**Hand-over note: fire alarm panel for small buildings**

I visited a fire and security installer who looks after small schools, shops and offices. They want a wall-mounted, four-zone conventional fire alarm panel. We expect to sell 4,000 a year. It is a mid-priced product: installers compare prices, but it hangs in entrance halls and must look tidy.

**What it has to do**
- Watch four detector circuits and tell fire, broken wire and short circuit apart. Existing circuits end in 6.8 kΩ; a call point puts 470 Ω across the line.
- Drive two sounder circuits at 0.4 A each.
- Show fire and fault for every zone, plus ten panel-wide states, all at once.
- Let the person in charge silence, restart and reset quickly. Five service actions are needed less often. Passers-by must not be able to operate any of them.
- Run from 230 V mains and carry on when it fails.

**What it must fit**
- Space on the wall: 400 mm wide, 340 mm high, 110 mm deep, everything included.
- Flat wall, 5 mm screws.
- At least twelve 20 mm cable entries, from above or behind.
- Two 12 V, 7 Ah sealed batteries, which the installer stocks: 151 × 65 × 94 mm, 100 mm over the tabs, 2.1 kg each.

**Installing and servicing**
- One person hangs it, so at most 4.5 kg without batteries.
- Only the service engineer gets inside. The front must open at least 120° and come right off.
- Closed, it must withstand a 50 N tug at the middle of its free edge.
- With the front open, nobody should touch live mains by accident.

**Surroundings**
- Dry indoor rooms, 0 to 40 °C, IP30.

The designer's answer:

**What the brief fixes**

The batteries are the largest things inside and weigh 4.2 kg together. The 110 mm depth and the 4.5 kg limit shape the cabinet. IP30 means that no opening may pass a 2.5 mm wire. The 50 N tug sizes the lock.

**Where the batteries go**

| Layout | Result |
|---|---|
| One behind the other | 2 × 65 = 130 mm, over the 110 mm depth |
| One above the other | needs a shelf for the upper 2.1 kg |
| Side by side on the floor | 314 mm wide with 12 mm between; chosen |

The electronics sit above the batteries: a 190 × 120 mm main board at the left and an enclosed supply at the right. The board ends 21 mm above the battery tabs and leaves 51 mm below the roof for field cables. Ten knockouts in the roof and six in the back give 16 entries.

The front is 358 × 300 mm. A 12 mm lip along the bottom wall stands 10.8 mm above the inside floor and stops the batteries sliding out.

With the lip alone, a pull of 2.1 × 9.81 × 32.5/94 = 7 N at the top would tip a battery when the door is open. A steel strap, 20 mm high, reaches round both with 1 mm to spare, and two nuts hold its feet to the back of the box. If someone pulls one battery's top with 30 N, the strap takes (30 × 94 − 20.6 × 32.5)/76 = 28 N and sees 28 × 77.5 × 240.5/(318 × 13.3) = 123 MPa. At the box's 1.2 mm it would be 342 MPa, against 235 MPa for S235, so the strap is 2 mm thick.

**Controls on the door**

A control plate fixed inside the box would need no moving leads, but the engineer would have to remove it to reach the wiring. I put the controls on the door, linked by a ribbon and an earth lead with slack.

Holes punched straight into the door would save a plate, but the edges of the printed film would lie open to picking fingers. A separate fascia behind a 269 × 105 mm window keeps the outer ones out of reach, and its nuts sit on studs welded behind the door.

A text display would show the states in turn; the brief wants them all at once. So there are 18 lamps: four fire, four fault and ten for the panel. Three large coloured buttons silence, restart and reset; five small dark grey ones do the rest. A key switch enables them. A code alone would have to be remembered during an alarm.

**A door that folds back**

The door's 28 mm rim overlaps the box by 17 mm, with a gap of 1.7 mm, or 1.8 mm with pin play. The gap is wider across its corners: a square one passes a wire of 1.8 × 2√2/(1 + √2) = 2.1 mm. A gap of 2.1 mm, or 2.2 mm with play, would pass 2.6 mm there, over the 2.5 mm allowed. The 1.2 mm hinge flags still have 0.4 mm to spare.

A pin inside the box, say 13 mm ahead of the rim's rear edge, would drive that edge into the box after about 7.5° (sin⁻¹ 1.7/13). I put the pins outside the box, 4 mm behind the rim, so the rim swings away from it. The knuckles stand 2.9 mm beyond the door's side.

The hinges lift off. Shut, the door can rise only 1.7 mm before its bottom rim meets the box, and the pins are 15 mm long.

**Keeping it shut**

A quarter-turn cam reaches 6.9 mm behind the box's flange. Two foam pads stop rattle. They are squeezed from 12 to 9.6 mm and press with an estimated 15 N.

The tug puts 50 × 358/340 = 53 N on the cam, so about 70 N with the pads. With that load at the tip, the section beside the square hole sees 70 × 21.4/8.0 = 187 MPa, against 235 MPa for S235. At the box's 1.2 mm thickness it would be over 500 MPa, so the cam is 2 mm thick.

**Buttons and lamps**

Each cap presses onto the square stem of a bought switch with 0.3 mm travel at 2.5 N. A flange behind the fascia keeps it from being pulled out. Light pipes bring the LEDs' light to the front, all 18 in one moulding instead of 72,000 loose pieces a year.

**Circuits and mains**

Each zone is fed about 28 V through 1 kΩ. It rests at 28 × 6.8/7.8 = 24.4 V and falls to 28 × 0.44/1.44 = 8.6 V in fire. An open line reads 28 V and a short 0 V, so the four states are well apart on mains. On batteries the feed sinks: at 24 V an open line reads 24 V, like a healthy one on mains. The board must therefore hold the feed steady or judge each line against it; that circuit isn't in the model yet.

The sounders need 0.8 A of the supply's 1.8 A. Mains enters at the right through a fused block. A plastic hood covers the block and the supply's terminals, and the fuse carrier stands through it.

**Materials and processes at 4,000 a year**

The steel parts have about 0.35 m² of 1.2 mm sheet, or 3.3 kg. In 1.5 mm they would weigh 4.1 kg, and the other 0.8 kg would take the panel past its limit. Punching, laser cutting and folding need no press tools of this size.

| Piece | Material | Process | What it asks of the shape |
|---|---|---|---|
| Back box | DC01 steel, 1.2 mm | turret punch, fold, weld, powder coat | one bend radius, corner reliefs, side flanges that stop short of the lip |
| Door | DC01 steel, 1.2 mm | laser, fold, weld, powder coat | corner slits, welded and dressed |
| Fascia | DC01 steel, 1.2 mm | turret punch, emboss, powder coat | webs wider than the sheet is thick |
| Supply tray | galvanised DX51D, 1.2 mm | turret punch | flat, one hole size |
| Lock cam | S235 steel, 2 mm | laser, bend, zinc plate | play on the square drive |
| Battery strap | S235 steel, 2 mm | laser, fold, powder coat | feet wide enough for a nut driver beside the legs |
| Overlay, logo insert | PET film | steel-rule die | flat outlines |
| Buttons | ABS | injection moulding | draft, even walls, gate on the hidden flange |
| Light pipe | smoked polycarbonate | injection moulding | parting line at the shoulders |
| Mains cover | ABS V0 | injection moulding | notches open to the rim |
| Boards | FR4, 1.6 mm | etched and soldered | holes clear of tracks |

Bought: locks, hinges, switches, supply, mains block, earth bar, connectors, batteries, pads and fasteners.

**Order of assembly**

1. Weld the hinge halves and door studs, clinch studs and standoffs into box and fascia, and coat them. Earth points stay bare.
2. Screw the supply to its tray. From the front, fit tray, mains block with its three supply leads already entered, earth bar and the other leads, then the mains cover and main board.
3. Put logo insert, overlay, key switch and light pipe on the fascia. Add the display board with its caps already on.
4. Bolt the fascia to the door and fit the lock and cam.
5. Drop the open, unlocked door on its pins and connect ribbon and earth.
6. On site, hang the box, lift the batteries over the lip, plug in their leads so that no tab is bare, and fix the strap with its two nuts.

**Check against the brief**

| Target | Verdict |
|---|---|
| 400 × 340 × 110 mm | met: 360.9 × 300 × 94 mm over knuckles and lock head |
| 4.5 kg without batteries | to be weighed complete: about 4.1 kg by calculation, which leaves 0.4 kg for coating and the boards' components |
| Twelve 20 mm entries | met: 16 |
| Two stocked batteries | met: 73.8 mm between lip and back, and 68.3 mm between strap and back, for their 65 mm |
| Five-millimetre screws, flat wall | met: five 5.5 mm fixing holes in feet |
| Opens 120°, comes off | met: the hinge allows more than 180° |
| IP30 | to be tested: rim gap 1.8 mm with pin play, 2.1 mm across its corners, and vent slots 2 mm. The box's corners may be dressed no rounder than 0.5 mm, which adds 0.2 mm there, and its corner reliefs rely on their welds. This leaves the gap under 0.2 mm for errors in folding and hinge welding, so their tolerances must be settled before release |
| Only the engineer gets inside | met: keyed lock, and the shut door can't be lifted off |
| 50 N tug | cam holds by calculation; door, lock, hinges and flange to be tested |
| Zone states told apart | to be tested, on mains and on low batteries |
| Two sounders at 0.4 A | to be tested |
| All states shown at once | 18 lamps are there; driving them needs the firmware, to be tested |
| Quick actions, closed to passers-by | three large buttons and a key switch are there; the lockout needs the firmware, to be tested |
| Runs on when mains fails | to be tested: the brief names no running time, so the buyer has to give one, and the panel's current must be worked out against 7 Ah |
| No accidental touch of mains | to be tested: the hood's cable notches are 30 × 11 and 11 × 19 mm, too narrow for a 12 mm test finger. At 14 and 13 mm both would let it in. The mains cable has 11 mm to pass through |
| 0 to 40 °C | to be tested |
| Middle price | not costed |

**Weak spots**

- Nothing holds the 12 mm between the batteries.
- A shorted zone puts 28²/1000 = 0.8 W into its feed resistor. How hot four at once get, in full alarm at 40 °C, has to be tested.
- The fire and fault pipes of one zone are joined by a straight bar, so some light may leak between them. If a trial shows that a dark lamp can pass for a lit one, the bar must be rerouted.
- The buttons have no stop but their switches. What a hard push does to these is still open; if it breaks them, the caps need stops of their own.
- The three leads from mains block to supply have no slack and must be entered before the block is lowered on its studs.
- Earth points are bare steel, good only for dry rooms.

design.py (build123d, millimetres) builds the pieces and their assembly, and ends with product, the parts list, where each made piece names the folder of its shop programs. Part 1 of 2:

FILE: design.py
"""Four-zone conventional fire alarm panel. Pieces are built lying on their backs, +z toward the user."""
from math import cos, radians, sqrt, tan

from build123d import *


# Sheet steel
T, BEND_R = 1.2, 1.5
OUT_R = BEND_R + T
SEAM = 0.2  # between flanges at a corner

# Door
WIDTH, HEIGHT, BEVEL = 358, 300, 11
DOOR_D, BEVEL_ANGLE = 28, 45
RELIEF = 0.3  # corner slits and seams are drawn open; they are welded and dressed, and brace the side flanges
BEVEL_D = BEVEL * tan(radians(BEVEL_ANGLE))
SETBACK = OUT_R * tan(radians(BEVEL_ANGLE / 2))
FACE_X, FACE_Y = WIDTH / 2 - OUT_R, HEIGHT / 2 - BEVEL - SETBACK  # where the bends begin
WINDOW, WINDOW_R, WINDOW_AT = (269, 105), 6, (-13, 26)
LOCK_AT = (143, 0)
MID = HEIGHT / 2

# Controls, from the middle of the window
KEYPAD_X, KEY_PITCH, LARGE_PITCH = -78.5, 17.5, 26.3
LARGE_Y, SMALL_Y, LARGE_D, SMALL_D, BUTTON_PLAY = -5.5, -25.5, 18.2, 12.4, 0.5
FIRE_Y, FAULT_Y, STATUS_X, STATUS_PITCH = 37.5, 22.5, -22, 8.2
LAMP, LAMP_PLAY = (5.6, 3.1), 0.3
LOGO, LOGO_R, LOGO_AT = (81, 35), 3, (69, 23)
KEY_SWITCH_AT, KEY_TURN, TICK, TICK_R = (36.5, SMALL_Y), 90, (3.6, 1.6), 10.5
LARGE_AT = [(KEYPAD_X + i * LARGE_PITCH, LARGE_Y) for i in (-1, 0, 1)]
SMALL_AT = [(KEYPAD_X + i * KEY_PITCH, SMALL_Y) for i in range(-2, 3)]
LAMP_AT = [(KEYPAD_X + (i - 1.5) * KEY_PITCH, y) for y in (FIRE_Y, FAULT_Y) for i in range(4)]
LAMP_AT += [(STATUS_X, FIRE_Y - i * STATUS_PITCH) for i in range(10)]

# Behind the window
FASCIA, FILM, LOGO_T = (284, 134), 0.2, 0.5
POCKET, POCKET_H = (LOGO[0] + 1, LOGO[1] + 1), 1  # floor and depth of the logo's pocket
STUD_AT, STUD_HOLE, WELD_FLANGE = [(x, y) for y in (-60, 60) for x in (-125, 0, 125)], 6.8, 0.7
PCB_T, PCB_R, PCB_HOLE, STANDOFF_D = 1.6, 2, 3.2, 4.2
DISPLAY, DISPLAY_AT, DISPLAY_POST = (126, 92), (-67, 0), 8
DISPLAY_HOLES = [(KEYPAD_X + x, y) for x in (-20, 20) for y in (-39, 9)] + [(-10, -39), (-10, 39)]
DISPLAY_RIBBON, KEY_SOCKET = (-120, 12), (-10, SMALL_Y)
SWITCH, SWITCH_H, SHOULDER_H, STEM_H, STEM, TRAVEL = 12, 3.5, 4.3, 7.3, 3.8, 0.3  # 12 mm tactile switch
PEG_PITCH, PEG_HOLE = 9, 1.8  # for the switch's locating pegs
CAP_PROUD, CAP_WALL, CAP_FLANGE, CAP_GAP, DRAFT = 2, 1.2, 1.2, 0.6, 1
SOCKET, RIB_R, CAP_GRIP, RIB_LEAD = 4.1, 0.5, 0.2, 0.6  # four ribs in the socket crush on the stem
PIPE_FOOT, PIPE_ARCH, PIPE_PLAY = (8, 3.4), (4.4, 1.4), 0.3
SPINE_W, SPINE_T, SPINE_OFF, BRANCH_W = 4, 1.5, 7.5, 1.6  # bars that tie the light pipes together
FASCIA_Y = T + FILM
FASCIA_BACK, DISPLAY_Y = FASCIA_Y + T, FASCIA_Y + DISPLAY_POST

# Back box
DEPTH, FLANGE, DISH_H = 90, 15, 3
DOOR_GAP, BOX_FRONT, LIP = 1.7, 10.8, 12  # the lip on the bottom wall keeps the batteries in
BUFFER, BUFFER_AT = (10, 10), [(167, y) for y in (-35, 35)]  # soft sponge, squeezed from 12 high; the two press with 15 N
BOX_W, BOX_H, BOX_BACK = WIDTH - 2 * (T + DOOR_GAP), HEIGHT - 2 * (T + DOOR_GAP), DEPTH - DISH_H
BOX_D, BOX_FLOOR, BOX_INSIDE = BOX_BACK - BOX_FRONT, MID - BOX_H / 2 + T, BOX_BACK - T
BACK_X, BACK_Y, CORNER_RELIEF = BOX_W / 2 - OUT_R, BOX_H / 2 - OUT_R, 0.4
EDGE_D = BOX_D - OUT_R - CORNER_RELIEF  # a wall without a flange; the top one stays clear of the door's bevel
FLANGE_LOW = -45  # the side flanges end here, so that the brake's punch can fold the bottom wall
FIXING_Y, DISH_D, WALL_HOLE = 125, 14, 5.5  # for 5 mm wall screws
DISH_AT = [(x, y) for y in (-FIXING_Y, FIXING_Y) for x in (-155, 155)]
KEYHOLE_DISH, KEYHOLE_D, KEYHOLE_L = 24, 11, 8
KNOCKOUT_D, KNOCKOUT_H, KNOCKOUT_PITCH = 20, 0.9, 30  # for M20 cable glands
KNOCKOUT_TAB, DIE_GAP = 2, 0.1  # each slug is sheared through, and hangs by two tabs
TOP_KNOCKOUTS, TOP_KNOCKOUT_Z = 10, 30
REAR_KNOCKOUTS = [(i * KNOCKOUT_PITCH, FIXING_Y) for i in (-3.5, -2.5, -1.5, 1.5, 2.5, 3.5)]
M3_CLEAR, STUD_D, STUD_L, SPRING_T, M4_NUT_H, FLANGE_NUT_H = 3.4, 4, 12, 0.5, 3.2, 4.65
VENT, VENT_Z = (40, 2), 32  # slots beside the buzzer, which also air the batteries
VENT_Y = [5 * i for i in range(-4, 9)]

# Lift-off hinges. Their knuckles lie outside the box, behind the door's rim, so that the door folds right back.
# The building's wall stops it two degrees before the box's side would
HINGE_L, HINGE_AT, LEAF_W, DOOR_SWING = 60, (-105, 105), 17, 185.7
PIN_D, PIN_L, PIN_PLAY, KNUCKLE_D, KNUCKLE_GAP = 3, 15, 0.2, 5.4, 0.4
HINGE_X, HINGE_Y = -BOX_W / 2 - KNUCKLE_GAP - KNUCKLE_D / 2, DOOR_D + 4

# Inside the box, from its middle
MAIN, MAIN_AT, MAIN_POST = (190, 120), (-62, 35), 10
MAIN_HOLES = [(x, y) for y in (-54, 54) for x in (-89, 0, 89)]
MAIN_RIBBON, SUPPLY_TERMINAL, BATTERY_TERMINAL, TERMINAL_PITCH = (-84, 3), (88, -36), (62, -53), 5.08
FIELD_Y, ZONE_X, SOUNDER_X = 52, [-76 + 12.5 * i for i in range(4)], [13, 30]  # field terminals
RESISTOR, RESISTOR_UP, WIRE_H = (2.4, 6.3), 14, 5  # end-of-line resistors, left in the terminals for the installer
PSU, PSU_AT, PSU_HOLES, PSU_PITCH, PSU_STEP = (82, 99, 30), (102, 15), [(0, -27.5), (0, 27.5)], 9.5, 14
TRAY, TRAY_POST = (110, 70), 6  # carries the supply, and comes out to the front
TRAY_HOLES = [(x, y) for _, y in PSU_HOLES for x in (-48, 48)]
BLOCK, BLOCK_AT, BLOCK_HOLES, BLOCK_PITCH = (30, 24, 16), (112, 92), [(-21, 0), (21, 0)], 10
BLOCK_FOOT, BLOCK_STUD, ENTRY_H, ENTRY_DEPTH = 3, 3, 9, 4
FUSE, FUSE_H, CARRIER = (5.2, 20), 19, (8, 22, 16)  # 5 x 20 fuse in a pull-out carrier
COVER_AT, COVER_W, COVER_H, COVER_T, COVER_DRAFT = (PSU_AT[0], BLOCK_AT[1]), 90, 28, 2, 3  # over the mains parts
COVER_TOP, COVER_LOW = 18, PSU_AT[1] + PSU[1] / 2 - PSU_STEP + 1 - COVER_AT[1]  # it reaches over the supply's screws
COVER_EAR, COVER_BLOCK, COVER_WINDOW = 12, BLOCK_AT[0] - COVER_AT[0], (10, 24)  # the fuse carrier stands through it
COVER_HOLES = [(side * (COVER_W + COVER_EAR) / 2, 0) for side in (-1, 1)]
COVER_ENTRY, COVER_EXIT, COVER_EXIT_Y = (30, 11), (11, 19), -21  # notches for mains cable and 28 V leads; they stop a finger
EARTH_AT, BOND_AT, TAG_T, TAG_L, TAG_D = (73, 98), (-140, 108), 0.8, 18, 4
BAR, BAR_AT, BAR_WAYS, BAR_PITCH = (96, 6.5, 9), (-55, 107), 10, 8  # earths the field cables' screens
BAR_HOLES = [(side * (BAR_WAYS + 1) * BAR_PITCH / 2, 0) for side in (-1, 1)]
BATTERY, BATTERY_GAP, BATTERY_Y = (151, 65, 94), 12, 51  # 12 V 7 Ah case
BATTERY_TABS, TAB = [(-64, -22), (-64, 22)], (0.8, 4.8, 6)  # F1 tabs
STRAP_AT, STRAP_T, STRAP_W, STRAP_PLAY, STRAP_FOOT = (0, -70), 2, 20, 1, 172.5  # keeps both batteries from tipping out
STRAP_HOLES = [(side * 167, 0) for side in (-1, 1)]
HEADER, PLUG, PLUG_SEAT = (8.9, 20.3, 9), (6.2, 17.3, 11), 2.5  # IDC 2 x 5 at 2.54
CONTACT_GRIP = 0.06
MAIN_Y, TRAY_Y = BOX_BACK - MAIN_POST, BOX_BACK - TRAY_POST

# Locks
LOCK_HEAD, PLUG_D, KEY_HEAD, KEYWAY_D, KEY_POST = (22, 4), 14, (14, 3.5), 8.4, 5.4
LOCK_BODY, KEY_BODY, LOCK_PLAY, KEY_L = (19, 16), (12, 10.8), 0.4, 18  # thread and across its flats
CAM_T, CAM_REACH, CAM_HUB, DRIVE, DRIVE_PLAY, CAM_SCREW = 2, 25, 10, 7, 0.3, 8
WING_X, WING_Y, WING_L, WING_ANGLE = (13, CAM_REACH), 4, 8, 20  # lead-in; unlocked, it is 5.2 clear of the flange
CAM_Y, CAM_TURN = BOX_FRONT + T, 90  # locked, the cam lies behind the box's flange; a quarter turn clears it
ON_FLOOR, HANGING = (Align.CENTER, Align.CENTER, Align.MIN), (Align.CENTER, Align.CENTER, Align.MAX)


def shifted(origin, points):
    return [(origin[0] + x, origin[1] + y) for x, y in points]


def box_holes():
    """Places and diameters of the holes for what is clinched into the back of the box."""
    return [(shifted(BLOCK_AT, BLOCK_HOLES) + shifted(COVER_AT, COVER_HOLES) + shifted(BAR_AT, BAR_HOLES)
             + shifted(STRAP_AT, STRAP_HOLES), BLOCK_STUD),
            ([EARTH_AT, BOND_AT], STUD_D), (shifted(MAIN_AT, MAIN_HOLES) + shifted(PSU_AT, TRAY_HOLES), STANDOFF_D)]


def folded(plane, *corners, t=T, r=BEND_R):
    """Section of folded sheet, from the corners of its outside, clockwise."""
    with BuildSketch(plane) as section:
        with BuildLine():
            FilletPolyline(*corners, radius=r + t)
            offset(amount=t, side=Side.RIGHT)
        make_face()
    return section.sketch


def double_d(body, play=0.0):
    """A lock's threaded body with its two flats, or the hole for it."""
    with BuildSketch() as shape:
        Circle((body[0] + play) / 2)
        Rectangle(body[1] + play, 2 * body[0], mode=Mode.INTERSECT)
    return shape.sketch


def front_blank():
    """Outline of the fascia and its overlay, with openings for buttons, lamps, key switch and studs."""
    with BuildSketch() as blank:
        Rectangle(*FASCIA)
        for places, d in (LARGE_AT, LARGE_D + 2 * BUTTON_PLAY), (SMALL_AT, SMALL_D + 2 * BUTTON_PLAY), (STUD_AT, STUD_HOLE):
            with Locations(places):
                Circle(d / 2, mode=Mode.SUBTRACT)
        with Locations(LAMP_AT):
            Ellipse(LAMP[0] / 2 + LAMP_PLAY, LAMP[1] / 2 + LAMP_PLAY, mode=Mode.SUBTRACT)
        with Locations(KEY_SWITCH_AT):
            add(double_d(KEY_BODY, LOCK_PLAY), mode=Mode.SUBTRACT)
    return blank.sketch


def side_flange():
    """Half the outline of a side flange of the door, as height and depth; it follows the bevel's inside."""
    root, step, top = FACE_Y - RELIEF, OUT_R + SEAM, MID - T - SEAM
    under = MID - BEVEL - (T + SEAM) / cos(radians(90 - BEVEL_ANGLE))
    slope = BEVEL_D / BEVEL
    return [(root, step), (under + step / slope, step), (top, (top - under) * slope), (top, DOOR_D)]


def make_door():
    """Its face is z = 0; the bevels reach over the ends of the side flanges."""
    brow = [(MID - BEVEL, 0), (MID, -BEVEL_D), (MID, -DOOR_D)]
    short = SETBACK * cos(radians(BEVEL_ANGLE))
    bevel = [brow[0], (MID - short, -BEVEL_D * (1 - short / BEVEL))]
    side = [(FACE_Y - RELIEF, 0)] + [(y, -depth) for y, depth in side_flange()]
    both = lambda half: [(-u, v) for u, v in reversed(half)] + half
    with BuildPart() as sides:
        extrude(folded(Plane.XZ, *both([(WIDTH / 2, 0), (WIDTH / 2, -DOOR_D)])), MID, both=True)
        with BuildSketch(Plane.YZ):
            Polygon(*both(side), align=None)
        extrude(amount=WIDTH, both=True, mode=Mode.INTERSECT)
    with BuildPart() as door:
        extrude(folded(Plane.YZ, *both(brow)), WIDTH / 2 - T, both=True)
        extrude(folded(Plane.YZ, *both(bevel)), WIDTH / 2, both=True)
        with GridLocations(2 * (FACE_X + OUT_R / 2), 0, 2, 1):
            Box(OUT_R, 2 * FACE_Y, 2 * OUT_R, mode=Mode.SUBTRACT)
        add(sides)
        with BuildSketch(), Locations(WINDOW_AT):
            RectangleRounded(*WINDOW, WINDOW_R)
        extrude(amount=-T, mode=Mode.SUBTRACT)
        fillet(door.edges(Select.LAST).group_by(Axis.Z)[-1], 0.5)
        with BuildSketch(), Locations(LOCK_AT):
            add(double_d(LOCK_BODY, LOCK_PLAY))
        extrude(amount=-T, mode=Mode.SUBTRACT)
    return door.part


def knockout():
    """A slug pushed into the box, with the two tabs that tie it to the sheet."""
    with BuildPart() as slug:
        with Locations((0, 0, KNOCKOUT_H)):
            Cylinder(KNOCKOUT_D / 2 - DIE_GAP, T, align=ON_FLOOR)
            Box(KNOCKOUT_D + 1, KNOCKOUT_TAB, T - KNOCKOUT_H, align=ON_FLOOR)
    return slug.part


def make_back_box():
    # Its corner seams are drawn open; they are welded and dressed before coating, no rounder than 0.5, to keep wires out
    x, y, slug = BOX_W / 2, BOX_H / 2, knockout()
    sides = folded(Plane.XZ, (x - FLANGE, BOX_D), (x, BOX_D), (x, 0), (-x, 0), (-x, BOX_D), (FLANGE - x, BOX_D))
    ends = folded(Plane.YZ, (y, EDGE_D), (y, 0), (-y, 0), (-y, BOX_D), (LIP - y, BOX_D))
    with BuildPart() as box:
        for section, reach in (sides, y), (ends, x):
            with BuildPart():
                extrude(section, reach - T - SEAM, both=True)
                with GridLocations(BOX_W, BOX_H, 2, 2):
                    Box(*[2 * (OUT_R + CORNER_RELIEF)] * 3, mode=Mode.SUBTRACT)
                if section is sides:
                    with Locations((0, FLANGE_LOW, EDGE_D)):
                        Box(2 * BOX_W, BOX_H, FLANGE, align=(Align.CENTER, Align.MAX, Align.MIN), mode=Mode.SUBTRACT)
        with BuildSketch(Plane.YZ.offset(-x)), Locations([(at, VENT_Z) for at in VENT_Y]):
            SlotOverall(*VENT, rotation=90)
        extrude(amount=T, mode=Mode.SUBTRACT)
        for places, d in (DISH_AT, DISH_D), ([(0, FIXING_Y)], KEYHOLE_DISH):
            for z, mode in (0, Mode.ADD), (T, Mode.SUBTRACT):
                with Locations([(*at, z) for at in places]):
                    Cone(d / 2, d / 2 + DISH_H, DISH_H, align=HANGING, mode=mode)
        top = Plane((0, y, TOP_KNOCKOUT_Z), x_dir=(1, 0, 0), z_dir=(0, -1, 0))
        top_row = [((i - (TOP_KNOCKOUTS - 1) / 2) * KNOCKOUT_PITCH, 0) for i in range(TOP_KNOCKOUTS)]
        for plane, places in (top, top_row), (Plane.XY, REAR_KNOCKOUTS):
            with Locations(plane), Locations(places):
                Cylinder(KNOCKOUT_D / 2, T, align=ON_FLOOR, mode=Mode.SUBTRACT)
                add(slug)
        with BuildSketch():
            for places, d in *box_holes(), (DISH_AT, WALL_HOLE), ([(0, FIXING_Y - KEYHOLE_L / 2)], KEYHOLE_D):
                with Locations(places):
                    Circle(d / 2)
            with Locations((0, FIXING_Y)):
                SlotCenterToCenter(KEYHOLE_L, WALL_HOLE, rotation=90)
        extrude(amount=DISH_H, both=True, mode=Mode.SUBTRACT)
    return box.part


def make_supply_tray():
    with BuildPart() as tray:
        Box(*TRAY, T, align=ON_FLOOR)
        with Locations(PSU_HOLES + TRAY_HOLES):
            Hole(M3_CLEAR / 2)
    return tray.part


def cover_block(inset=0.0, low=COVER_LOW):
    """The outside of the mains cover or, inset by a wall, its room."""
    with BuildPart() as block:
        with BuildSketch(), Locations((0, low)):
            Rectangle(COVER_W - 2 * inset, COVER_TOP - inset - low, align=(Align.CENTER, Align.MIN))
        extrude(amount=COVER_H - inset, taper=COVER_DRAFT)
        square = block.faces().sort_by(Axis.Y)[0].edges() + block.faces().sort_by(Axis.Z)[0].edges()
        fillet(block.edges() - square, 1.5 * COVER_T - inset)
    return block.part


def make_mains_cover():
    """A hood over the mains block, its leads and the supply's screws, open at its lower end; its rim is z = 0."""
    with BuildPart() as cover:
        with BuildSketch():
            SlotCenterToCenter(COVER_W + COVER_EAR, COVER_EAR)
            with Locations(COVER_HOLES):
                Circle(M3_CLEAR / 2, mode=Mode.SUBTRACT)
        extrude(amount=COVER_T)
        add(cover_block())
        add(cover_block(COVER_T, COVER_LOW - COVER_H), mode=Mode.SUBTRACT)
        for plane, at, size in ((Plane.XZ.offset(-COVER_TOP), COVER_BLOCK, COVER_ENTRY),
                                (Plane.YZ.offset(-COVER_W / 2), COVER_EXIT_Y, COVER_EXIT)):
            with BuildSketch(plane) as notch, Locations((at, 0)):
                Trapezoid(*size, 90 - COVER_DRAFT, align=(Align.CENTER, Align.MIN))
                fillet(notch.vertices().group_by(Axis.Y)[-1], COVER_T)
            extrude(amount=2 * COVER_T, mode=Mode.SUBTRACT)
        with BuildSketch(Plane.XY.offset(COVER_H)), Locations((COVER_BLOCK + BLOCK_PITCH, 0)):
            RectangleRounded(*COVER_WINDOW, 1)
        extrude(amount=-COVER_T, mode=Mode.SUBTRACT)
    return cover.part


def make_battery_strap():
    """It reaches round both batteries; z = 0 is the back of its feet."""
    x, rise = BATTERY[0] + BATTERY_GAP / 2 + STRAP_PLAY, BOX_INSIDE - BATTERY_Y + BATTERY[1] / 2 + STRAP_PLAY + STRAP_T
    outside, half = x + STRAP_T, rise / 2
    bar = [(-outside, half), (-outside, rise), (outside, rise), (outside, half)]
    feet = [(STRAP_FOOT, 0), (x, 0), (x, half)], [(-x, half), (-x, 0), (-STRAP_FOOT, 0)]
    with BuildPart() as strap:
        for corners in bar, *feet:
            extrude(folded(Plane.XZ, *corners, t=STRAP_T), STRAP_W / 2, both=True)
        with Locations(STRAP_HOLES):
            Hole(M3_CLEAR / 2)
    return strap.part


def make_fascia():
    with BuildPart() as fascia:
        with BuildSketch():
            add(front_blank())
            with Locations(DISPLAY_HOLES):
                Circle(STANDOFF_D / 2, mode=Mode.SUBTRACT)
        extrude(amount=T)
        for z, mode in (0, Mode.ADD), (T, Mode.SUBTRACT):  # the logo's pocket is embossed, so the steel stays whole
            with BuildSketch(Plane.XY.offset(z)), Locations(LOGO_AT):
                RectangleRounded(POCKET[0] + 2 * POCKET_H, POCKET[1] + 2 * POCKET_H, LOGO_R + POCKET_H)
            extrude(amount=-POCKET_H, taper=45, mode=mode)
    return fascia.part


def make_overlay():
    with BuildPart() as overlay:
        with BuildSketch():
            add(front_blank())  # its margin lies behind the door
            with Locations(LOGO_AT):
                RectangleRounded(*LOGO, LOGO_R, mode=Mode.SUBTRACT)
            with Locations(KEY_SWITCH_AT), PolarLocations(TICK_R, 2, angular_range=KEY_TURN, endpoint=True):
                SlotOverall(*TICK, mode=Mode.SUBTRACT)  # off and on ticks, cut through the film
        extrude(amount=FILM)
    return overlay.part


def make_logo_insert():
    with BuildPart() as insert:
        with BuildSketch():
            RectangleRounded(*LOGO, LOGO_R)
        extrude(amount=LOGO_T)
    return insert.part

def make_button(d):
    """A hollow cap; z = 0 is the back of the flange that lies behind the fascia."""
    rise = CAP_PROUD + FILM + T + CAP_GAP
    roof = CAP_FLANGE + rise - CAP_WALL
    seat = FASCIA_BACK + CAP_GAP + CAP_FLANGE - DISPLAY_Y + SHOULDER_H
    with BuildPart() as button:
        with BuildSketch(Plane.XY.offset(CAP_FLANGE)):
            Circle(d / 2)
        extrude(amount=rise, taper=DRAFT)
        fillet(button.edges().sort_by(Axis.Z)[-1], 0.6)
        Cylinder(d / 2 + CAP_WALL, CAP_FLANGE, align=ON_FLOOR)
        with BuildSketch():
            Circle(d / 2 - CAP_WALL)
        extrude(amount=roof, taper=DRAFT, mode=Mode.SUBTRACT)
        with BuildSketch(Plane.XY.offset(roof)):  # socket for the switch's square stem
            RectangleRounded(SOCKET + 2.2, SOCKET + 2.2, 1.4)
        extrude(amount=seat - roof, taper=DRAFT)
        fillet(button.edges().filter_by_position(Axis.Z, roof - 0.01, roof + 0.01), 0.4)
        with BuildSketch(Plane.XY.offset(seat)) as socket:
            Rectangle(SOCKET, SOCKET)
            with PolarLocations((STEM - CAP_GRIP) / 2 + RIB_R, 4):
                Circle(RIB_R, mode=Mode.SUBTRACT)
            fillet(socket.vertices(), 0.3)
        extrude(amount=roof - seat, mode=Mode.SUBTRACT)
        with Locations((0, 0, seat)):  # lead-in on the ribs
            Cone(SOCKET / 2 - 0.05, (STEM - CAP_GRIP) / 2 - 0.05, RIB_LEAD, align=ON_FLOOR, mode=Mode.SUBTRACT)
    return button.part


def make_large_button():
    return make_button(LARGE_D)


def make_small_button():
    return make_button(SMALL_D)


def lamp_pipe():
    """Its shoulder, z = 0, lies behind the fascia; it stands astride its LED."""
    length = DISPLAY_Y - FASCIA_BACK - PIPE_PLAY
    with BuildPart() as pipe:
        with BuildSketch():
            Rectangle(*PIPE_FOOT)
        extrude(amount=-length, taper=DRAFT)
        with BuildSketch(Plane.XZ), Locations((0, -length)):
            Trapezoid(*PIPE_ARCH, 85, align=(Align.CENTER, Align.MIN))
        extrude(amount=PIPE_FOOT[1], both=True, mode=Mode.SUBTRACT)
        with BuildSketch():
            Ellipse(LAMP[0] / 2, LAMP[1] / 2)
        extrude(amount=T + FILM)
    return pipe.part


def make_light_pipe():
    """All 18 pipes in one moulding."""
    one, x, y = lamp_pipe(), STATUS_X - SPINE_OFF, (FIRE_Y + FAULT_Y) / 2
    left, low = LAMP_AT[0][0] - SPINE_W / 2, LAMP_AT[-1][1] - SPINE_W / 2
    with BuildPart() as pipes:
        with BuildSketch() as bars:
            with Locations((x, low)):
                Rectangle(SPINE_W, FIRE_Y + SPINE_W / 2 - low, align=(Align.CENTER, Align.MIN))
            with Locations((left, y)):
                Rectangle(x - left, SPINE_W, align=(Align.MIN, Align.CENTER))
            with Locations((KEYPAD_X, y)), GridLocations(KEY_PITCH, 0, 4, 1):
                Rectangle(BRANCH_W, FIRE_Y - FAULT_Y)
            with Locations(LAMP_AT[8:]):
                Rectangle(SPINE_OFF, BRANCH_W, align=(Align.MAX, Align.CENTER))
            fillet(bars.vertices(), 0.5)
        extrude(amount=-SPINE_T)
        with Locations(LAMP_AT):
            add(one)
    return pipes.part

def cam_arm():
    with BuildSketch() as arm:
        with Locations((0, -CAM_HUB)):
            Rectangle(CAM_REACH, CAM_HUB + WING_Y, align=Align.MIN)
        fillet(arm.vertices().group_by(Axis.X)[-1].sort_by(Axis.Y)[0], 4)
        Circle(CAM_HUB)
        Rectangle(DRIVE + DRIVE_PLAY, DRIVE + DRIVE_PLAY, mode=Mode.SUBTRACT)
    return arm.sketch


def make_lock_cam():
    """Its bent wing rides in behind the flange and draws the door onto the buffers."""
    with BuildPart() as cam:
        extrude(cam_arm(), CAM_T)
        root = Plane((WING_X[0], WING_Y, 0), x_dir=(1, 0, 0), z_dir=(0, 1, 0))
        with BuildSketch(root):
            Rectangle(WING_X[1] - WING_X[0], CAM_T, align=(Align.MIN, Align.MAX))
        revolve(axis=Axis((0, WING_Y, -CAM_T), (-1, 0, 0)), revolution_arc=WING_ANGLE)
        extrude(cam.faces().filter_by(GeomType.PLANE).sort_by(Axis.Y)[-1], WING_L)
    return cam.part


def make_board(size, centre, holes, pegs=()):
    with BuildPart() as board:
        with BuildSketch():
            with Locations(centre):
                RectangleRounded(*size, PCB_R)
            with Locations(holes):
                Circle(PCB_HOLE / 2, mode=Mode.SUBTRACT)
            for at in pegs:
                with Locations(at), GridLocations(0, PEG_PITCH, 1, 2):
                    Circle(PEG_HOLE / 2, mode=Mode.SUBTRACT)
        extrude(amount=PCB_T)
    return board.part


def make_display_board():
    return make_board(DISPLAY, DISPLAY_AT, DISPLAY_HOLES, LARGE_AT + SMALL_AT)


def make_main_board():
    return make_board(MAIN, (0, 0), MAIN_HOLES)


def make_lock_body():
    with BuildPart() as body:
        Cylinder(LOCK_HEAD[0] / 2, LOCK_HEAD[1], align=ON_FLOOR)
        fillet(body.edges().sort_by(Axis.Z)[-1], 2)
        extrude(double_d(LOCK_BODY), SEAM - CAM_Y)
        with Locations((0, 0, LOCK_HEAD[1])):
            CounterSinkHole(PLUG_D / 2 - 1, PLUG_D / 2 + 1)
            Hole(PLUG_D / 2 + 0.05, LOCK_HEAD[1])
    return body.part


def make_lock_plug():
    face = LOCK_HEAD[1] - 0.3
    with BuildPart() as plug:
        with Locations((0, 0, 0.05)):
            Cylinder(PLUG_D / 2, face - 0.05, align=ON_FLOOR)
        with Locations((0, 0, -CAM_Y)):
            Cylinder(PLUG_D / 2 - 1.05, CAM_Y + 1, align=ON_FLOOR)
            Box(DRIVE, DRIVE, CAM_T - SEAM, align=HANGING)
        with Locations((0, 0, -CAM_Y - CAM_T)):
            Hole(2, CAM_SCREW - 0.5)
        with BuildSketch(Plane.XY.offset(face)):  # warded slot for a flat key
            Polygon((-0.6, 4), (-0.6, 1.6), (-1.4, 0.8), (-1.4, -1.6), (-0.6, -2.4), (-0.6, -4), (1, -4), (1, -1.8),
                    (0.3, -1.1), (0.3, 0.3), (1, 1), (1, 4), align=None)
        extrude(amount=-10, mode=Mode.SUBTRACT)
        with Locations((0, 0, face)):
            Cone(1.5, 3.2, 0.8, align=HANGING, mode=Mode.SUBTRACT)
    return plug.part


def make_key_switch():
    with BuildPart() as body:
        Cylinder(KEY_HEAD[0] / 2, KEY_HEAD[1], align=ON_FLOOR)
        fillet(body.edges().sort_by(Axis.Z)[-1], 1)
        extrude(double_d(KEY_BODY), -KEY_L)
        with Locations((0, 0, KEY_HEAD[1])):
            Hole(KEYWAY_D / 2, 12)
            with Locations((0, KEYWAY_D / 2)):
                Box(1.6, 2, 3, mode=Mode.SUBTRACT)
        with Locations((0, 0, -KEY_L)), GridLocations(0, 5, 1, 2):  # solder tags
            Box(2.5, 0.5, 5, align=HANGING)
    return body.part


def make_key_plug():
    with BuildPart() as plug:
        with Locations((0, 0, KEY_HEAD[1] - 11.95)):
            Cylinder(KEYWAY_D / 2 - 0.05, 6, align=ON_FLOOR)
            Cylinder(KEY_POST / 2, 11.7, align=ON_FLOOR)
        with Locations((0, KEY_POST / 2, KEY_HEAD[1])):  # drive slot for a tubular key
            Box(1.6, 2.6, 8, mode=Mode.SUBTRACT)
    return plug.part


def hinge_half(face):
    """Knuckle about z with its flag, which lies between x = face - T and face and points to -y."""
    with BuildPart() as half:
        with BuildSketch():
            Circle(KNUCKLE_D / 2)
            with Locations((face, 0)):
                Rectangle(T, LEAF_W, align=Align.MAX)
        extrude(amount=HINGE_L / 2)
    return half.part


def make_hinge_leaf():
    """The lower half, outside the box's wall, with its fixed pin."""
    with BuildPart() as leaf:
        add(hinge_half(-BOX_W / 2 - HINGE_X).moved(Pos(0, 0, -HINGE_L / 2)))
        Cylinder(PIN_D / 2, PIN_L, align=ON_FLOOR)
        chamfer(leaf.edges().sort_by(Axis.Z)[-1], 0.8)
    return leaf.part


def make_hinge_socket():
    """The upper half, inside the door's flange."""
    with BuildPart() as socket:
        add(hinge_half(2 * T - WIDTH / 2 - HINGE_X))
        Hole((PIN_D + PIN_PLAY) / 2)
    return socket.part


def make_switch():
    with BuildPart() as switch:
        Box(SWITCH, SWITCH, SWITCH_H, align=ON_FLOOR)
        with Locations((0, 0, SWITCH_H)):
            Hole(3.6, 1.5 + TRAVEL)
    return switch.part


def make_plunger():
    with BuildPart() as plunger:
        with Locations((0, 0, SWITCH_H - 1.5)):
            Cylinder(3.55, SHOULDER_H - SWITCH_H + 1.5, align=ON_FLOOR)
        with Locations((0, 0, SHOULDER_H)):
            Box(STEM, STEM, STEM_H - SHOULDER_H, align=ON_FLOOR)
    return plunger.part


def make_power_supply():
    with BuildPart() as psu:
        Box(*PSU, align=ON_FLOOR)
        with Locations((0, PSU[1] / 2, 2 * ENTRY_H)):
            Box(PSU[0], 2 * PSU_STEP, PSU[2], align=ON_FLOOR, mode=Mode.SUBTRACT)
        with Locations(Plane.XZ.offset(-PSU[1] / 2)), Locations((0, ENTRY_H)), GridLocations(PSU_PITCH, 0, 5, 1):
            Hole(1.5, ENTRY_DEPTH)
        with Locations((0, (PSU[1] - PSU_STEP) / 2, 2 * ENTRY_H)), GridLocations(PSU_PITCH, 0, 5, 1):
            Hole(3, 3)
        with Locations(PSU_HOLES):
            Hole(1.5, 5)
    return psu.part


def make_mains_block():
    with BuildPart() as block:
        Box(*BLOCK, align=ON_FLOOR)
        Box(BLOCK[0] + 20, BLOCK[1] / 2, BLOCK_FOOT, align=ON_FLOOR)
        with Locations((BLOCK_PITCH, 0, FUSE_H)):  # well for the fuse carrier, in the live way
            Box(BLOCK_PITCH, BLOCK[1], 2 * (FUSE_H - BLOCK[2]) + 4)
            with Locations((0, 0, -FUSE[0] / 2)):
                Box(CARRIER[0] - CONTACT_GRIP, *CARRIER[1:], align=ON_FLOOR, mode=Mode.SUBTRACT)
        with Locations(BLOCK_HOLES):
            Hole(M3_CLEAR / 2)
        for end in -1, 1:
            with Locations(Plane.XZ.offset(end * BLOCK[1] / 2)), Locations((0, ENTRY_H)), GridLocations(BLOCK_PITCH, 0, 3, 1):
                Hole(2, ENTRY_DEPTH)
    return block.part


def make_earth_bar():
    with BuildPart() as bar:
        Box(*BAR, align=ON_FLOOR)
        with Locations(BAR_HOLES):
            Hole(M3_CLEAR / 2)
        with Locations((0, 0, BAR[2] / 2)), GridLocations(BAR_PITCH, 0, BAR_WAYS, 1):
            Cylinder(2.1, BAR[1], rotation=(90, 0, 0), mode=Mode.SUBTRACT)
        with Locations((0, 0, BAR[2])), GridLocations(BAR_PITCH, 0, BAR_WAYS, 1):  # clamping screws
            Cylinder(2.7, 3, align=ON_FLOOR)
            with Locations((0, 0, 3)):
                Box(0.8, 6, 2, mode=Mode.SUBTRACT)
    return bar.part


def make_fuse_carrier():
    with BuildPart() as carrier:
        with Locations((0, 0, -FUSE[0] / 2)):
            Box(*CARRIER, align=ON_FLOOR)
        Cylinder(FUSE[0] / 2, FUSE[1], rotation=(90, 0, 0), mode=Mode.SUBTRACT)
        Box(FUSE[0] - 0.7, FUSE[1], FUSE[0], align=HANGING, mode=Mode.SUBTRACT)
    return carrier.part


def make_fuse():
    with BuildPart() as fuse:
        Cylinder(FUSE[0] / 2, FUSE[1], rotation=(90, 0, 0))
    return fuse.part


def make_resistor():
    with BuildPart() as resistor:
        Cylinder(RESISTOR[0] / 2, RESISTOR[1], rotation=(0, 90, 0))
        fillet(resistor.edges().filter_by(GeomType.CIRCLE), 0.6)
    return resistor.part


def make_battery():
    with BuildPart() as battery:
        Box(*BATTERY, align=ON_FLOOR)
        fillet(battery.edges().filter_by(Axis.Z), 3)
        with Locations([(*at, BATTERY[2]) for at in BATTERY_TABS]):
            Box(*TAB, align=ON_FLOOR)
    return battery.part


def make_ring_terminal():
    with BuildPart() as tag:
        with BuildSketch():
            Circle(4)
            Rectangle(TAG_L / 2, 3, align=(Align.MIN, Align.CENTER))
            Circle(4.3 / 2, mode=Mode.SUBTRACT)
        extrude(amount=TAG_T)
        with Locations((TAG_L - 5, 0, TAG_D / 2 + 0.1)):
            Cylinder(TAG_D / 2, 10, rotation=(0, 90, 0))
    return tag.part


def make_ribbon_header():
    with BuildPart() as header:
        Box(*HEADER, align=ON_FLOOR)
        with Locations((0, 0, PLUG_SEAT)):
            Box(PLUG[0] - CONTACT_GRIP, *PLUG[1:], align=ON_FLOOR, mode=Mode.SUBTRACT)
    return header.part


def make_ribbon_plug():
    with BuildPart() as plug, Locations((0, 0, PLUG_SEAT)):
        Box(*PLUG, align=ON_FLOOR)
    return plug.part


def make_screw(d, length, head, height):
    with BuildPart() as screw:
        Cylinder(head / 2, height, align=ON_FLOOR)
        fillet(screw.edges().sort_by(Axis.Z)[-1], height / 2)
        Cylinder(d / 2, length, align=HANGING)
        with Locations((0, 0, height)), PolarLocations(0, 2, angular_range=180):
            Box(head / 2, d / 4, height, mode=Mode.SUBTRACT)
    return screw.part


def make_nut(d, flats, height, flange=0.0):
    with BuildPart() as nut:
        with BuildSketch():
            RegularPolygon(flats / sqrt(3), 6)
        extrude(amount=height)
        if flange:
            Cylinder(flange / 2, 1, align=ON_FLOOR)
        Hole(d / 2)
    return nut.part


def make_ring(bore, outside, height):
    with BuildPart() as ring:
        Cylinder(outside / 2, height, align=ON_FLOOR)
        Hole(bore / 2)
    return ring.part


def make_stud(d=STUD_D, length=STUD_L, flange=0.0):
    with BuildPart() as stud:
        Cylinder(d / 2, length, align=ON_FLOOR)
        if flange:
            Cylinder(flange / 2, WELD_FLANGE, align=ON_FLOOR)
    return stud.part


def make_buffer():
    with BuildPart() as buffer:
        Cylinder(BUFFER[0] / 2, BUFFER[1], align=HANGING)
    return buffer.part


def point(at, y):
    """A place given from the middle of the front, y behind the door's face."""
    return [at[0], y, MID + at[1]]


def front(at, y):
    return Pos(point(at, y)) * Rot(90, 0, 0)


def rear(at, y):
    return Pos(point(at, y)) * Rot(-90, 0, 0)


def window(*points):
    return shifted(WINDOW_AT, points)


if __name__ == "__main__":
    large, small, leaf, socket = make_large_button(), make_small_button(), make_hinge_leaf(), make_hinge_socket()
    switch, plunger, battery, tag = make_switch(), make_plunger(), make_battery(), make_ring_terminal()
    header, plug, buffer = make_ribbon_header(), make_ribbon_plug(), make_buffer()
    screw, m4_nut, weld_stud = make_screw(3, 6, 5.6, 2.4), make_nut(4, 7, M4_NUT_H), make_stud(flange=5.5)
    flange_nut, spring_washer = make_nut(4, 7, FLANGE_NUT_H, flange=10), make_ring(4.3, 9, SPRING_T)
    m3_stud, lock_nut = make_stud(BLOCK_STUD, 10), make_nut(BLOCK_STUD, 5.5, 4)
    keys, studs, (key_switch,), (logo,) = window(*LARGE_AT, *SMALL_AT), window(*STUD_AT), window(KEY_SWITCH_AT), window(LOGO_AT)
    cap_y, display_back = FASCIA_BACK + CAP_GAP + CAP_FLANGE, DISPLAY_Y + PCB_T
    main = front(MAIN_AT, MAIN_Y - PCB_T)
    line_ends = [main * Pos(x, FIELD_Y + RESISTOR_UP, WIRE_H) for x in ZONE_X + SOUNDER_X]
    ribbons = [main * Pos(MAIN_RIBBON), rear(*window(DISPLAY_RIBBON), display_back)]
    earths = [front(EARTH_AT, BOX_INSIDE) * Rot(0, 0, -90), front(BOND_AT, BOX_INSIDE), rear(BOND_AT, T + WELD_FLANGE + M4_NUT_H)]
    supply, hinges = front(PSU_AT, TRAY_Y - T), [Pos(HINGE_X, HINGE_Y, MID + z) for z in HINGE_AT]
    fuse_place = front(BLOCK_AT, BOX_INSIDE) * Pos(BLOCK_PITCH, 0, FUSE_H)
    cells = [Pos(side * (BATTERY[0] + BATTERY_GAP) / 2, BATTERY_Y, BOX_FLOOR) * Rot(0, 0, 90 - 90 * side) for side in (-1, 1)]
    assembly = Compound(children=[
        front((0, 0), BOX_BACK) * make_back_box(),  # Back box-1
        front((0, 0), 0) * make_door(),  # Door-1
        *[place * leaf for place in hinges],  # Hinge leaf
        *[place * socket for place in hinges],  # Hinge socket
        *[rear(at, BOX_FRONT) * buffer for at in BUFFER_AT],  # Door buffer
        front(WINDOW_AT, FASCIA_BACK) * make_fascia(),  # Fascia-1
        front(WINDOW_AT, FASCIA_Y) * make_overlay(),  # Overlay-1
        front(logo, FASCIA_Y + POCKET_H) * make_logo_insert(),  # Logo insert-1
        *[rear(at, T) * weld_stud for at in studs],  # Fascia stud
        *[rear(at, FASCIA_BACK) * flange_nut for at in studs],  # Fascia nut
        front(WINDOW_AT, FASCIA_BACK) * make_light_pipe(),  # Light pipe-1
        front(keys[0], cap_y) * large,  # Resound button-1
        front(keys[1], cap_y) * large,  # Silence button-1
        front(keys[2], cap_y) * large,  # Reset button-1
        *[front(at, cap_y) * small for at in keys[3:]],  # Small button
        *[front(at, DISPLAY_Y) * switch for at in keys],  # Tactile switch
        *[front(at, DISPLAY_Y) * plunger for at in keys],  # Switch plunger
        front(WINDOW_AT, display_back) * make_display_board(),  # Display board-1
        *[rear(at, FASCIA_Y) * make_ring(3, STANDOFF_D, DISPLAY_POST) for at in window(*DISPLAY_HOLES)],  # Display standoff
        *[rear(at, display_back) * screw for at in window(*DISPLAY_HOLES)],  # Display screw
        front(key_switch, T) * make_key_switch(),  # Key switch-1
        front(key_switch, T) * make_key_plug(),  # Key switch plug-1
        rear(key_switch, FASCIA_BACK) * make_nut(KEY_BODY[0], 15, 3),  # Key switch nut-1
        front(LOCK_AT, 0) * make_lock_body(),  # Lock body-1
        front(LOCK_AT, 0) * make_lock_plug(),  # Lock plug-1
        rear(LOCK_AT, T) * make_nut(LOCK_BODY[0], 22, 4),  # Lock nut-1
        front(LOCK_AT, CAM_Y + CAM_T) * make_lock_cam(),  # Lock cam-1
        rear(LOCK_AT, CAM_Y + CAM_T) * make_ring(4.3, 12, 1),  # Cam washer-1
        rear(LOCK_AT, CAM_Y + CAM_T + 1) * spring_washer,  # Cam spring washer-1
        rear(LOCK_AT, CAM_Y + CAM_T + 1 + SPRING_T) * make_screw(4, CAM_SCREW, 8, 3.1),  # Cam screw-1
        front(MAIN_AT, MAIN_Y) * make_main_board(),  # Main board-1
        *[front(at, BOX_BACK) * make_ring(3, STANDOFF_D, MAIN_POST) for at in shifted(MAIN_AT, MAIN_HOLES)],  # Main standoff
        *[front(at, MAIN_Y - PCB_T) * screw for at in shifted(MAIN_AT, MAIN_HOLES)],  # Main screw
        *[place * make_resistor() for place in line_ends],  # Line end resistor
        *[place * header for place in ribbons],  # Ribbon header
        *[place * plug for place in ribbons],  # Ribbon plug
        front(PSU_AT, TRAY_Y) * make_supply_tray(),  # Supply tray-1
        *[front(at, BOX_BACK) * make_ring(3, STANDOFF_D, TRAY_POST) for at in shifted(PSU_AT, TRAY_HOLES)],  # Tray standoff
        *[front(at, TRAY_Y - T) * screw for at in shifted(PSU_AT, TRAY_HOLES)],  # Tray screw
        supply * make_power_supply(),  # Power supply-1
        *[rear(at, TRAY_Y) * make_screw(3, 5, 5.6, 2.4) for at in shifted(PSU_AT, PSU_HOLES)],  # Supply screw
        front(BLOCK_AT, BOX_INSIDE) * make_mains_block(),  # Mains block-1
        fuse_place * make_fuse_carrier(),  # Fuse carrier-1
        fuse_place * make_fuse(),  # Mains fuse-1
        *[front(at, BOX_BACK) * m3_stud for at in shifted(BLOCK_AT, BLOCK_HOLES)],  # Block stud
        *[front(at, BOX_INSIDE - BLOCK_FOOT) * lock_nut for at in shifted(BLOCK_AT, BLOCK_HOLES)],  # Block nut
        front(COVER_AT, BOX_INSIDE) * make_mains_cover(),  # Mains cover-1
        *[front(at, BOX_BACK) * m3_stud for at in shifted(COVER_AT, COVER_HOLES)],  # Cover stud
        *[front(at, BOX_INSIDE - COVER_T) * lock_nut for at in shifted(COVER_AT, COVER_HOLES)],  # Cover nut
        front(BAR_AT, BOX_INSIDE) * make_earth_bar(),  # Earth bar-1

        *[front(at, BOX_BACK) * make_stud(BLOCK_STUD, 15) for at in shifted(BAR_AT, BAR_HOLES)],  # Bar stud
        *[front(at, BOX_INSIDE - BAR[2]) * lock_nut for at in shifted(BAR_AT, BAR_HOLES)],  # Bar nut
        *[front(at, BOX_BACK) * make_stud() for at in (EARTH_AT, BOND_AT)],  # Earth stud
        rear(BOND_AT, T) * weld_stud,  # Door earth stud-1
        *[place * tag for place in earths],  # Ring terminal
        *[place * Pos(0, 0, TAG_T) * spring_washer for place in earths],  # Spring washer
        *[place * Pos(0, 0, TAG_T + SPRING_T) * m4_nut for place in earths],  # Earth nut
        rear(BOND_AT, T + WELD_FLANGE) * m4_nut,  # Earth nut-4
        *[place * battery for place in cells],  # Battery
        front(STRAP_AT, BOX_INSIDE) * make_battery_strap(),  # Battery strap-1
        *[front(at, BOX_BACK) * m3_stud for at in shifted(STRAP_AT, STRAP_HOLES)],  # Strap stud
        *[front(at, BOX_INSIDE - STRAP_T) * lock_nut for at in shifted(STRAP_AT, STRAP_HOLES)],  # Strap nut
    ])

    def copies(name, last, first=1):
        return [f"{name}-{i}" for i in range(first, last + 1)]

    def put(names, way, travel=30):
        return {"put": names, "from": way, "travel": travel}

    def thread(male, d, pitch, start, end):
        return [{"male": male, "d": d, "pitch": pitch, "from": start, "to": end}]

    def lead(colour, d, *through):
        return {"d": d, "finish": f"{colour} plastic", "through": [list(step) for step in through]}

    def on(place, *local):
        return list((place * Pos(*local)).position)

    FORE, AFT, LEFT, RIGHT, UP, DOWN = [0, -1, 0], [0, 1, 0], [-1, 0, 0], [1, 0, 0], [0, 0, 1], [0, 0, -1]
    GREY, M3_SCREW = "#a6a8a7 paint", {"bought": "ISO7045 M3x6"}
    CAM_LOCK = "cam lock 19 mm, 12 long, quarter turn, flat key that comes out in both positions"
    KEY_SWITCH = "key switch 12 mm, off-on with detent, tubular key, 1 A"
    WELD_STUD = {"bought": "weld stud ISO 13918 PT M4x12", "finish": "copper", "material": "mild steel S235", "grams": 1,
                 "threads": thread(True, STUD_D, 0.7, [0, 0, WELD_FLANGE], [0, 0, STUD_L])}
    FLANGE_NUT = {"bought": "serrated flange nut DIN 6923 M4", "finish": "zinc steel", "material": "steel", "grams": 1,
                  "threads": thread(False, STUD_D, 0.7, [0, 0, 0], [0, 0, FLANGE_NUT_H])}
    M3_STUD, LOCK_NUT = {"bought": "STUD M3x10"}, {"bought": "ISO10511 M3"}
    HINGE = {"finish": GREY, "material": "mild steel S235", "grams": 9}  # coated with box and door; pin and bore are masked and greased
    MAINS_BLOCK = {"bought": "fused terminal block, 3-way, 250 V", "material": "PA6 V0"}
    TACT = "tactile switch 12x12x7.3, square stem, 2.5 N, 0.3 mm travel"
    caps = ["Resound button-1", "Silence button-1", "Reset button-1"] + copies("Small button", 5)
    buttons = ["resound", "silence", "reset", "disable", "test", "mute", "lamps", "enter"]
    switches, plungers = copies("Tactile switch", 8), copies("Switch plunger", 8)
    weld_studs = copies("Fascia stud", 6) + ["Door earth stud-1"]
    clinched = copies("Main standoff", 6) + copies("Tray standoff", 4)
    clinched += [part for name in ("Earth", "Block", "Cover", "Bar", "Strap") for part in copies(f"{name} stud", 2)]
    cam_set = ["Lock plug-1", "Lock cam-1", "Cam washer-1", "Cam spring washer-1", "Cam screw-1"]

    # Wiring
    # Battery and key-switch leads end in insulated push-on plugs; the resistors' leads are bare wire
    # The installer brings mains and field cables in through glands in the knockouts, the mains by the two at the right
    psu_way = [on(supply, i * PSU_PITCH, PSU[1] / 2 - ENTRY_DEPTH, ENTRY_H) for i in range(-2, 3)]  # + - E N L
    block_way = [on(front(BLOCK_AT, BOX_INSIDE), i * BLOCK_PITCH, ENTRY_DEPTH - BLOCK[1] / 2, ENTRY_H) for i in (-1, 0, 1)]  # E N L
    supply_way = [on(main, SUPPLY_TERMINAL[0], SUPPLY_TERMINAL[1] + i * TERMINAL_PITCH / 2, WIRE_H) for i in (-1, 1)]  # + -
    battery_way = [on(main, BATTERY_TERMINAL[0] + i * TERMINAL_PITCH / 2, BATTERY_TERMINAL[1], WIRE_H) for i in (-1, 1)]  # + -
    tabs = [on(cell, *at, BATTERY[2] + TAB[2]) for cell in cells for at in BATTERY_TABS]  # + - + -
    tags = [on(place, TAG_L, 0, TAG_D / 2) for place in earths]

    cables = [lead(colour, 2.4, ("frame", a, DOWN), ("frame", b, DOWN))
              for colour, a, b in zip(("#5aa02c", "blue", "brown"), block_way, psu_way[2:])]
    cables += [
        lead("#5aa02c", 2.4, ("frame", block_way[0], DOWN), ("frame", point((88, 73), 81), LEFT), ("frame", tags[0], UP)),
        lead("#5aa02c", 2.4, ("frame", tags[1], RIGHT), ("frame", point((-113, 108), 68), FORE), ("frame", point((-80, 85), 52), DOWN),
             ("frame", point((-70, 35), 40), FORE), ("door", point((-80, 85), 24), UP),
             ("door", tags[2], LEFT)),  # its loop lets the door open
        lead("blue", 2, ("frame", tabs[1], UP), ("frame", point((0, 15), 48), RIGHT), ("frame", tabs[2], DOWN))]
    cables += [lead(colour, 2, ("frame", way, DOWN), ("frame", point((side * 40, -42), 32), [side, 0, 0]),
                    ("frame", point((side * 40, -24), 68), [-side, 0, 0]),
                    ("frame", tab, DOWN))  # slack here and in the link lets the plugs come off, wherever the batteries stand
               for colour, side, way, tab in zip(("red", "black"), (-1, 1), battery_way, (tabs[0], tabs[3]))]
    cables += [lead(colour, 2, ("frame", psu_way[i], UP), ("frame", point((57, 69 + 3 * i), 72), LEFT),
                    ("frame", point((45 - 4 * i, 35), 70), DOWN), ("frame", supply_way[i], LEFT))
               for i, colour in enumerate(("red", "black"))]
    cables += [lead("white", 1.2, ("door", on(front(key_switch, T), 0, 2.5 * i, -KEY_L - 5), AFT),
                    ("door", on(rear(*window(KEY_SOCKET), display_back), 0, -1.25 * i, 6), FORE)) for i in (-1, 1)]
    cables += [lead("light grey", 0.6, ("frame", on(place, i * RESISTOR[1] / 2, 0, 0), [i, 0, 0]),
                    ("frame", on(place, i * TERMINAL_PITCH / 2, -RESISTOR_UP, 0), DOWN)) for place in line_ends for i in (-1, 1)]
    plug_top = PLUG_SEAT + PLUG[2] - 2
    cables += [lead("grey" if i else "red", 1.2, ("frame", on(ribbons[0], -PLUG[0] / 2, up, plug_top), LEFT),
                    ("frame", on(ribbons[0], -10, up, 21), FORE), ("frame", on(ribbons[0], 55, up, 28), RIGHT),
                    ("frame", on(ribbons[0], 55, up, 40), LEFT), ("door", on(ribbons[1], -12, -up, 18), FORE),
                    ("door", on(ribbons[1], -PLUG[0] / 2, -up, plug_top), RIGHT))  # the ribbon, folded back on itself for slack
               for i in range(10) for up in [(4.5 - i) * 1.27]]

    display_steps = [
        {"put": ["Display board-1"]}, put(switches + plungers, FORE), put(["Ribbon header-2"], AFT), put(caps, FORE)]
    fascia_steps = [
        {"put": ["Fascia-1"]}, put(copies("Display standoff", 6), FORE), put(["Logo insert-1"], FORE), put(["Overlay-1"], FORE),
        put(["Key switch-1", "Key switch plug-1"], FORE, 40), put(["Key switch nut-1"], AFT), put(["Light pipe-1"], AFT),
        {"group": "display", "steps": display_steps}, put(["@display"], AFT), put(copies("Display screw", 6), AFT),
        put(["Ribbon plug-2"], AFT)]
    door_steps = [
        {"put": ["Door-1"]}, put(copies("Hinge socket", 2), AFT), put(weld_studs, AFT),
        {"group": "fascia", "steps": fascia_steps}, put(["@fascia"], AFT, 40),
        put(["Earth nut-4"], AFT), put(["Ring terminal-3"], AFT), put(["Spring washer-3"], AFT),
        put(copies("Fascia nut", 6) + ["Earth nut-3"], AFT),
        put(["Lock body-1", "Lock plug-1"], FORE), put(["Lock nut-1"], AFT), *[put([part], AFT) for part in cam_set[1:]]]
    supply_steps = [{"put": ["Power supply-1"]}, put(["Supply tray-1"], AFT), put(copies("Supply screw", 2), AFT)]
    box_steps = [
        {"put": ["Back box-1"]}, put(copies("Hinge leaf", 2), LEFT), put(clinched, AFT),
        {"group": "supply", "steps": supply_steps}, put(["@supply"], FORE, 90),
        put(copies("Tray screw", 4) + ["Mains block-1", "Earth bar-1"], FORE, 90),
        {"group": "fuse", "steps": [{"put": ["Fuse carrier-1"]}, put(["Mains fuse-1"], AFT)]}, put(["@fuse"], FORE, 90),
        put(copies("Block nut", 2) + copies("Bar nut", 2) + copies("Ring terminal", 2), FORE, 90),
        put(copies("Spring washer", 2), FORE, 90), put(copies("Earth nut", 2), FORE, 90),
        put(["Mains cover-1"], FORE, 90), put(copies("Cover nut", 2), FORE, 90),
        {"group": "main", "steps": [{"put": ["Main board-1"]}, put(["Ribbon header-1"], FORE)]}, put(["@main"], FORE, 90),
        put(copies("Main screw", 6) + ["Ribbon plug-1"], FORE, 90), put(copies("Door buffer", 2), FORE),
        put(copies("Line end resistor", 6), FORE, 90), {"put": copies("Battery", 2), "path": [[0, 0, LIP], [0, -90, 0]]},
        put(["Battery strap-1"], FORE, 90), put(copies("Strap nut", 2), FORE, 90)]
    on_door = ["Door-1", "Fascia-1", "Overlay-1", "Logo insert-1", "Display board-1", "Key switch-1", "Key switch nut-1",
               "Lock body-1", "Lock nut-1", "Door earth stud-1", "Ring terminal-3", "Spring washer-3", "Earth nut-3",
               "Earth nut-4", "Ribbon header-2", "Ribbon plug-2", "Light pipe-1", *switches, *copies("Hinge socket", 2)]
    for name in "Fascia stud", "Fascia nut", "Display standoff", "Display screw":
        on_door += copies(name, 6)

    product = {
        "name": "Four-zone fire alarm panel",
        "yearly": 4000,
        "pieces": {
            "Back box": {"folder": "back_box", "material": "steel DC01", "finish": GREY},
            "Door": {"folder": "door", "material": "steel DC01", "finish": GREY},
            "Fascia": {"folder": "fascia", "material": "steel DC01", "finish": "#303030 paint"},  # dark against stray light
            "Supply tray": {"folder": "supply_tray", "material": "galvanised steel DX51D", "finish": "zinc steel"},
            "Mains cover": {"folder": "mains_cover", "material": "ABS V0", "finish": "light grey plastic"},
            "Lock cam": {"folder": "lock_cam", "material": "mild steel S235", "finish": "zinc steel"},
            "Battery strap": {"folder": "battery_strap", "material": "mild steel S235", "finish": GREY},
            "Overlay": {"folder": "overlay", "material": "PET", "finish": "#8a8a8a plastic"},
            "Logo insert": {"folder": "logo_insert", "material": "PET", "finish": "#939496 plastic"},
            "Resound button": {"folder": "large_button", "material": "ABS", "finish": "#d63029 plastic"},
            "Silence button": {"folder": "large_button", "material": "ABS", "finish": "#19386f plastic"},
            "Reset button": {"folder": "large_button", "material": "ABS", "finish": "#008c3d plastic"},
            "Small button": {"folder": "small_button", "material": "ABS", "finish": "#36383a plastic"},
            "Light pipe": {"folder": "light_pipe", "material": "PC", "finish": "#3b3b3b smoked clear plastic"},
            "Display board": {"folder": "display_board", "material": "FR4", "finish": "black plastic"},
            "Main board": {"folder": "main_board", "material": "FR4", "finish": "green plastic"},
            "Hinge leaf": {"bought": "weld-on lift-off flag hinge 60 mm, half with 3 mm stainless pin", **HINGE},
            "Hinge socket": {"bought": "weld-on lift-off flag hinge 60 mm, socket half", **HINGE},
            "Tactile switch": {"bought": TACT, "finish": "black plastic", "material": "PA6", "grams": 1},
            "Switch plunger": {"bought": TACT, "finish": "yellow plastic", "material": "PA6", "grams": 0.2},
            "Key switch": {"bought": KEY_SWITCH, "finish": "chrome", "material": "zinc", "grams": 12,
                           "threads": thread(True, KEY_BODY[0], 0.75, [0, 0, 0], [0, 0, -KEY_L])},
            "Key switch plug": {"bought": KEY_SWITCH, "finish": "chrome", "material": "zinc", "grams": 3},
            "Key switch nut": {"bought": "panel nut M12x0.75", "finish": "zinc steel", "material": "steel", "grams": 2,
                               "threads": thread(False, KEY_BODY[0], 0.75, [0, 0, 0], [0, 0, 3])},
            "Lock body": {"bought": CAM_LOCK, "finish": "chrome", "material": "zinc", "grams": 18,
                          "threads": thread(True, LOCK_BODY[0], 1, [0, 0, 0], [0, 0, SEAM - CAM_Y])},
            "Lock plug": {"bought": CAM_LOCK, "finish": "chrome", "material": "zinc", "grams": 12,
                          "threads": thread(False, 4, 0.7, [0, 0, SEAM - CAM_Y - CAM_T], [0, 0, CAM_SCREW - 0.5 - CAM_Y - CAM_T])},

            "Lock nut": {"bought": "panel nut M19x1", "finish": "zinc steel", "material": "steel", "grams": 4,
                         "threads": thread(False, LOCK_BODY[0], 1, [0, 0, 0], [0, 0, 4])},
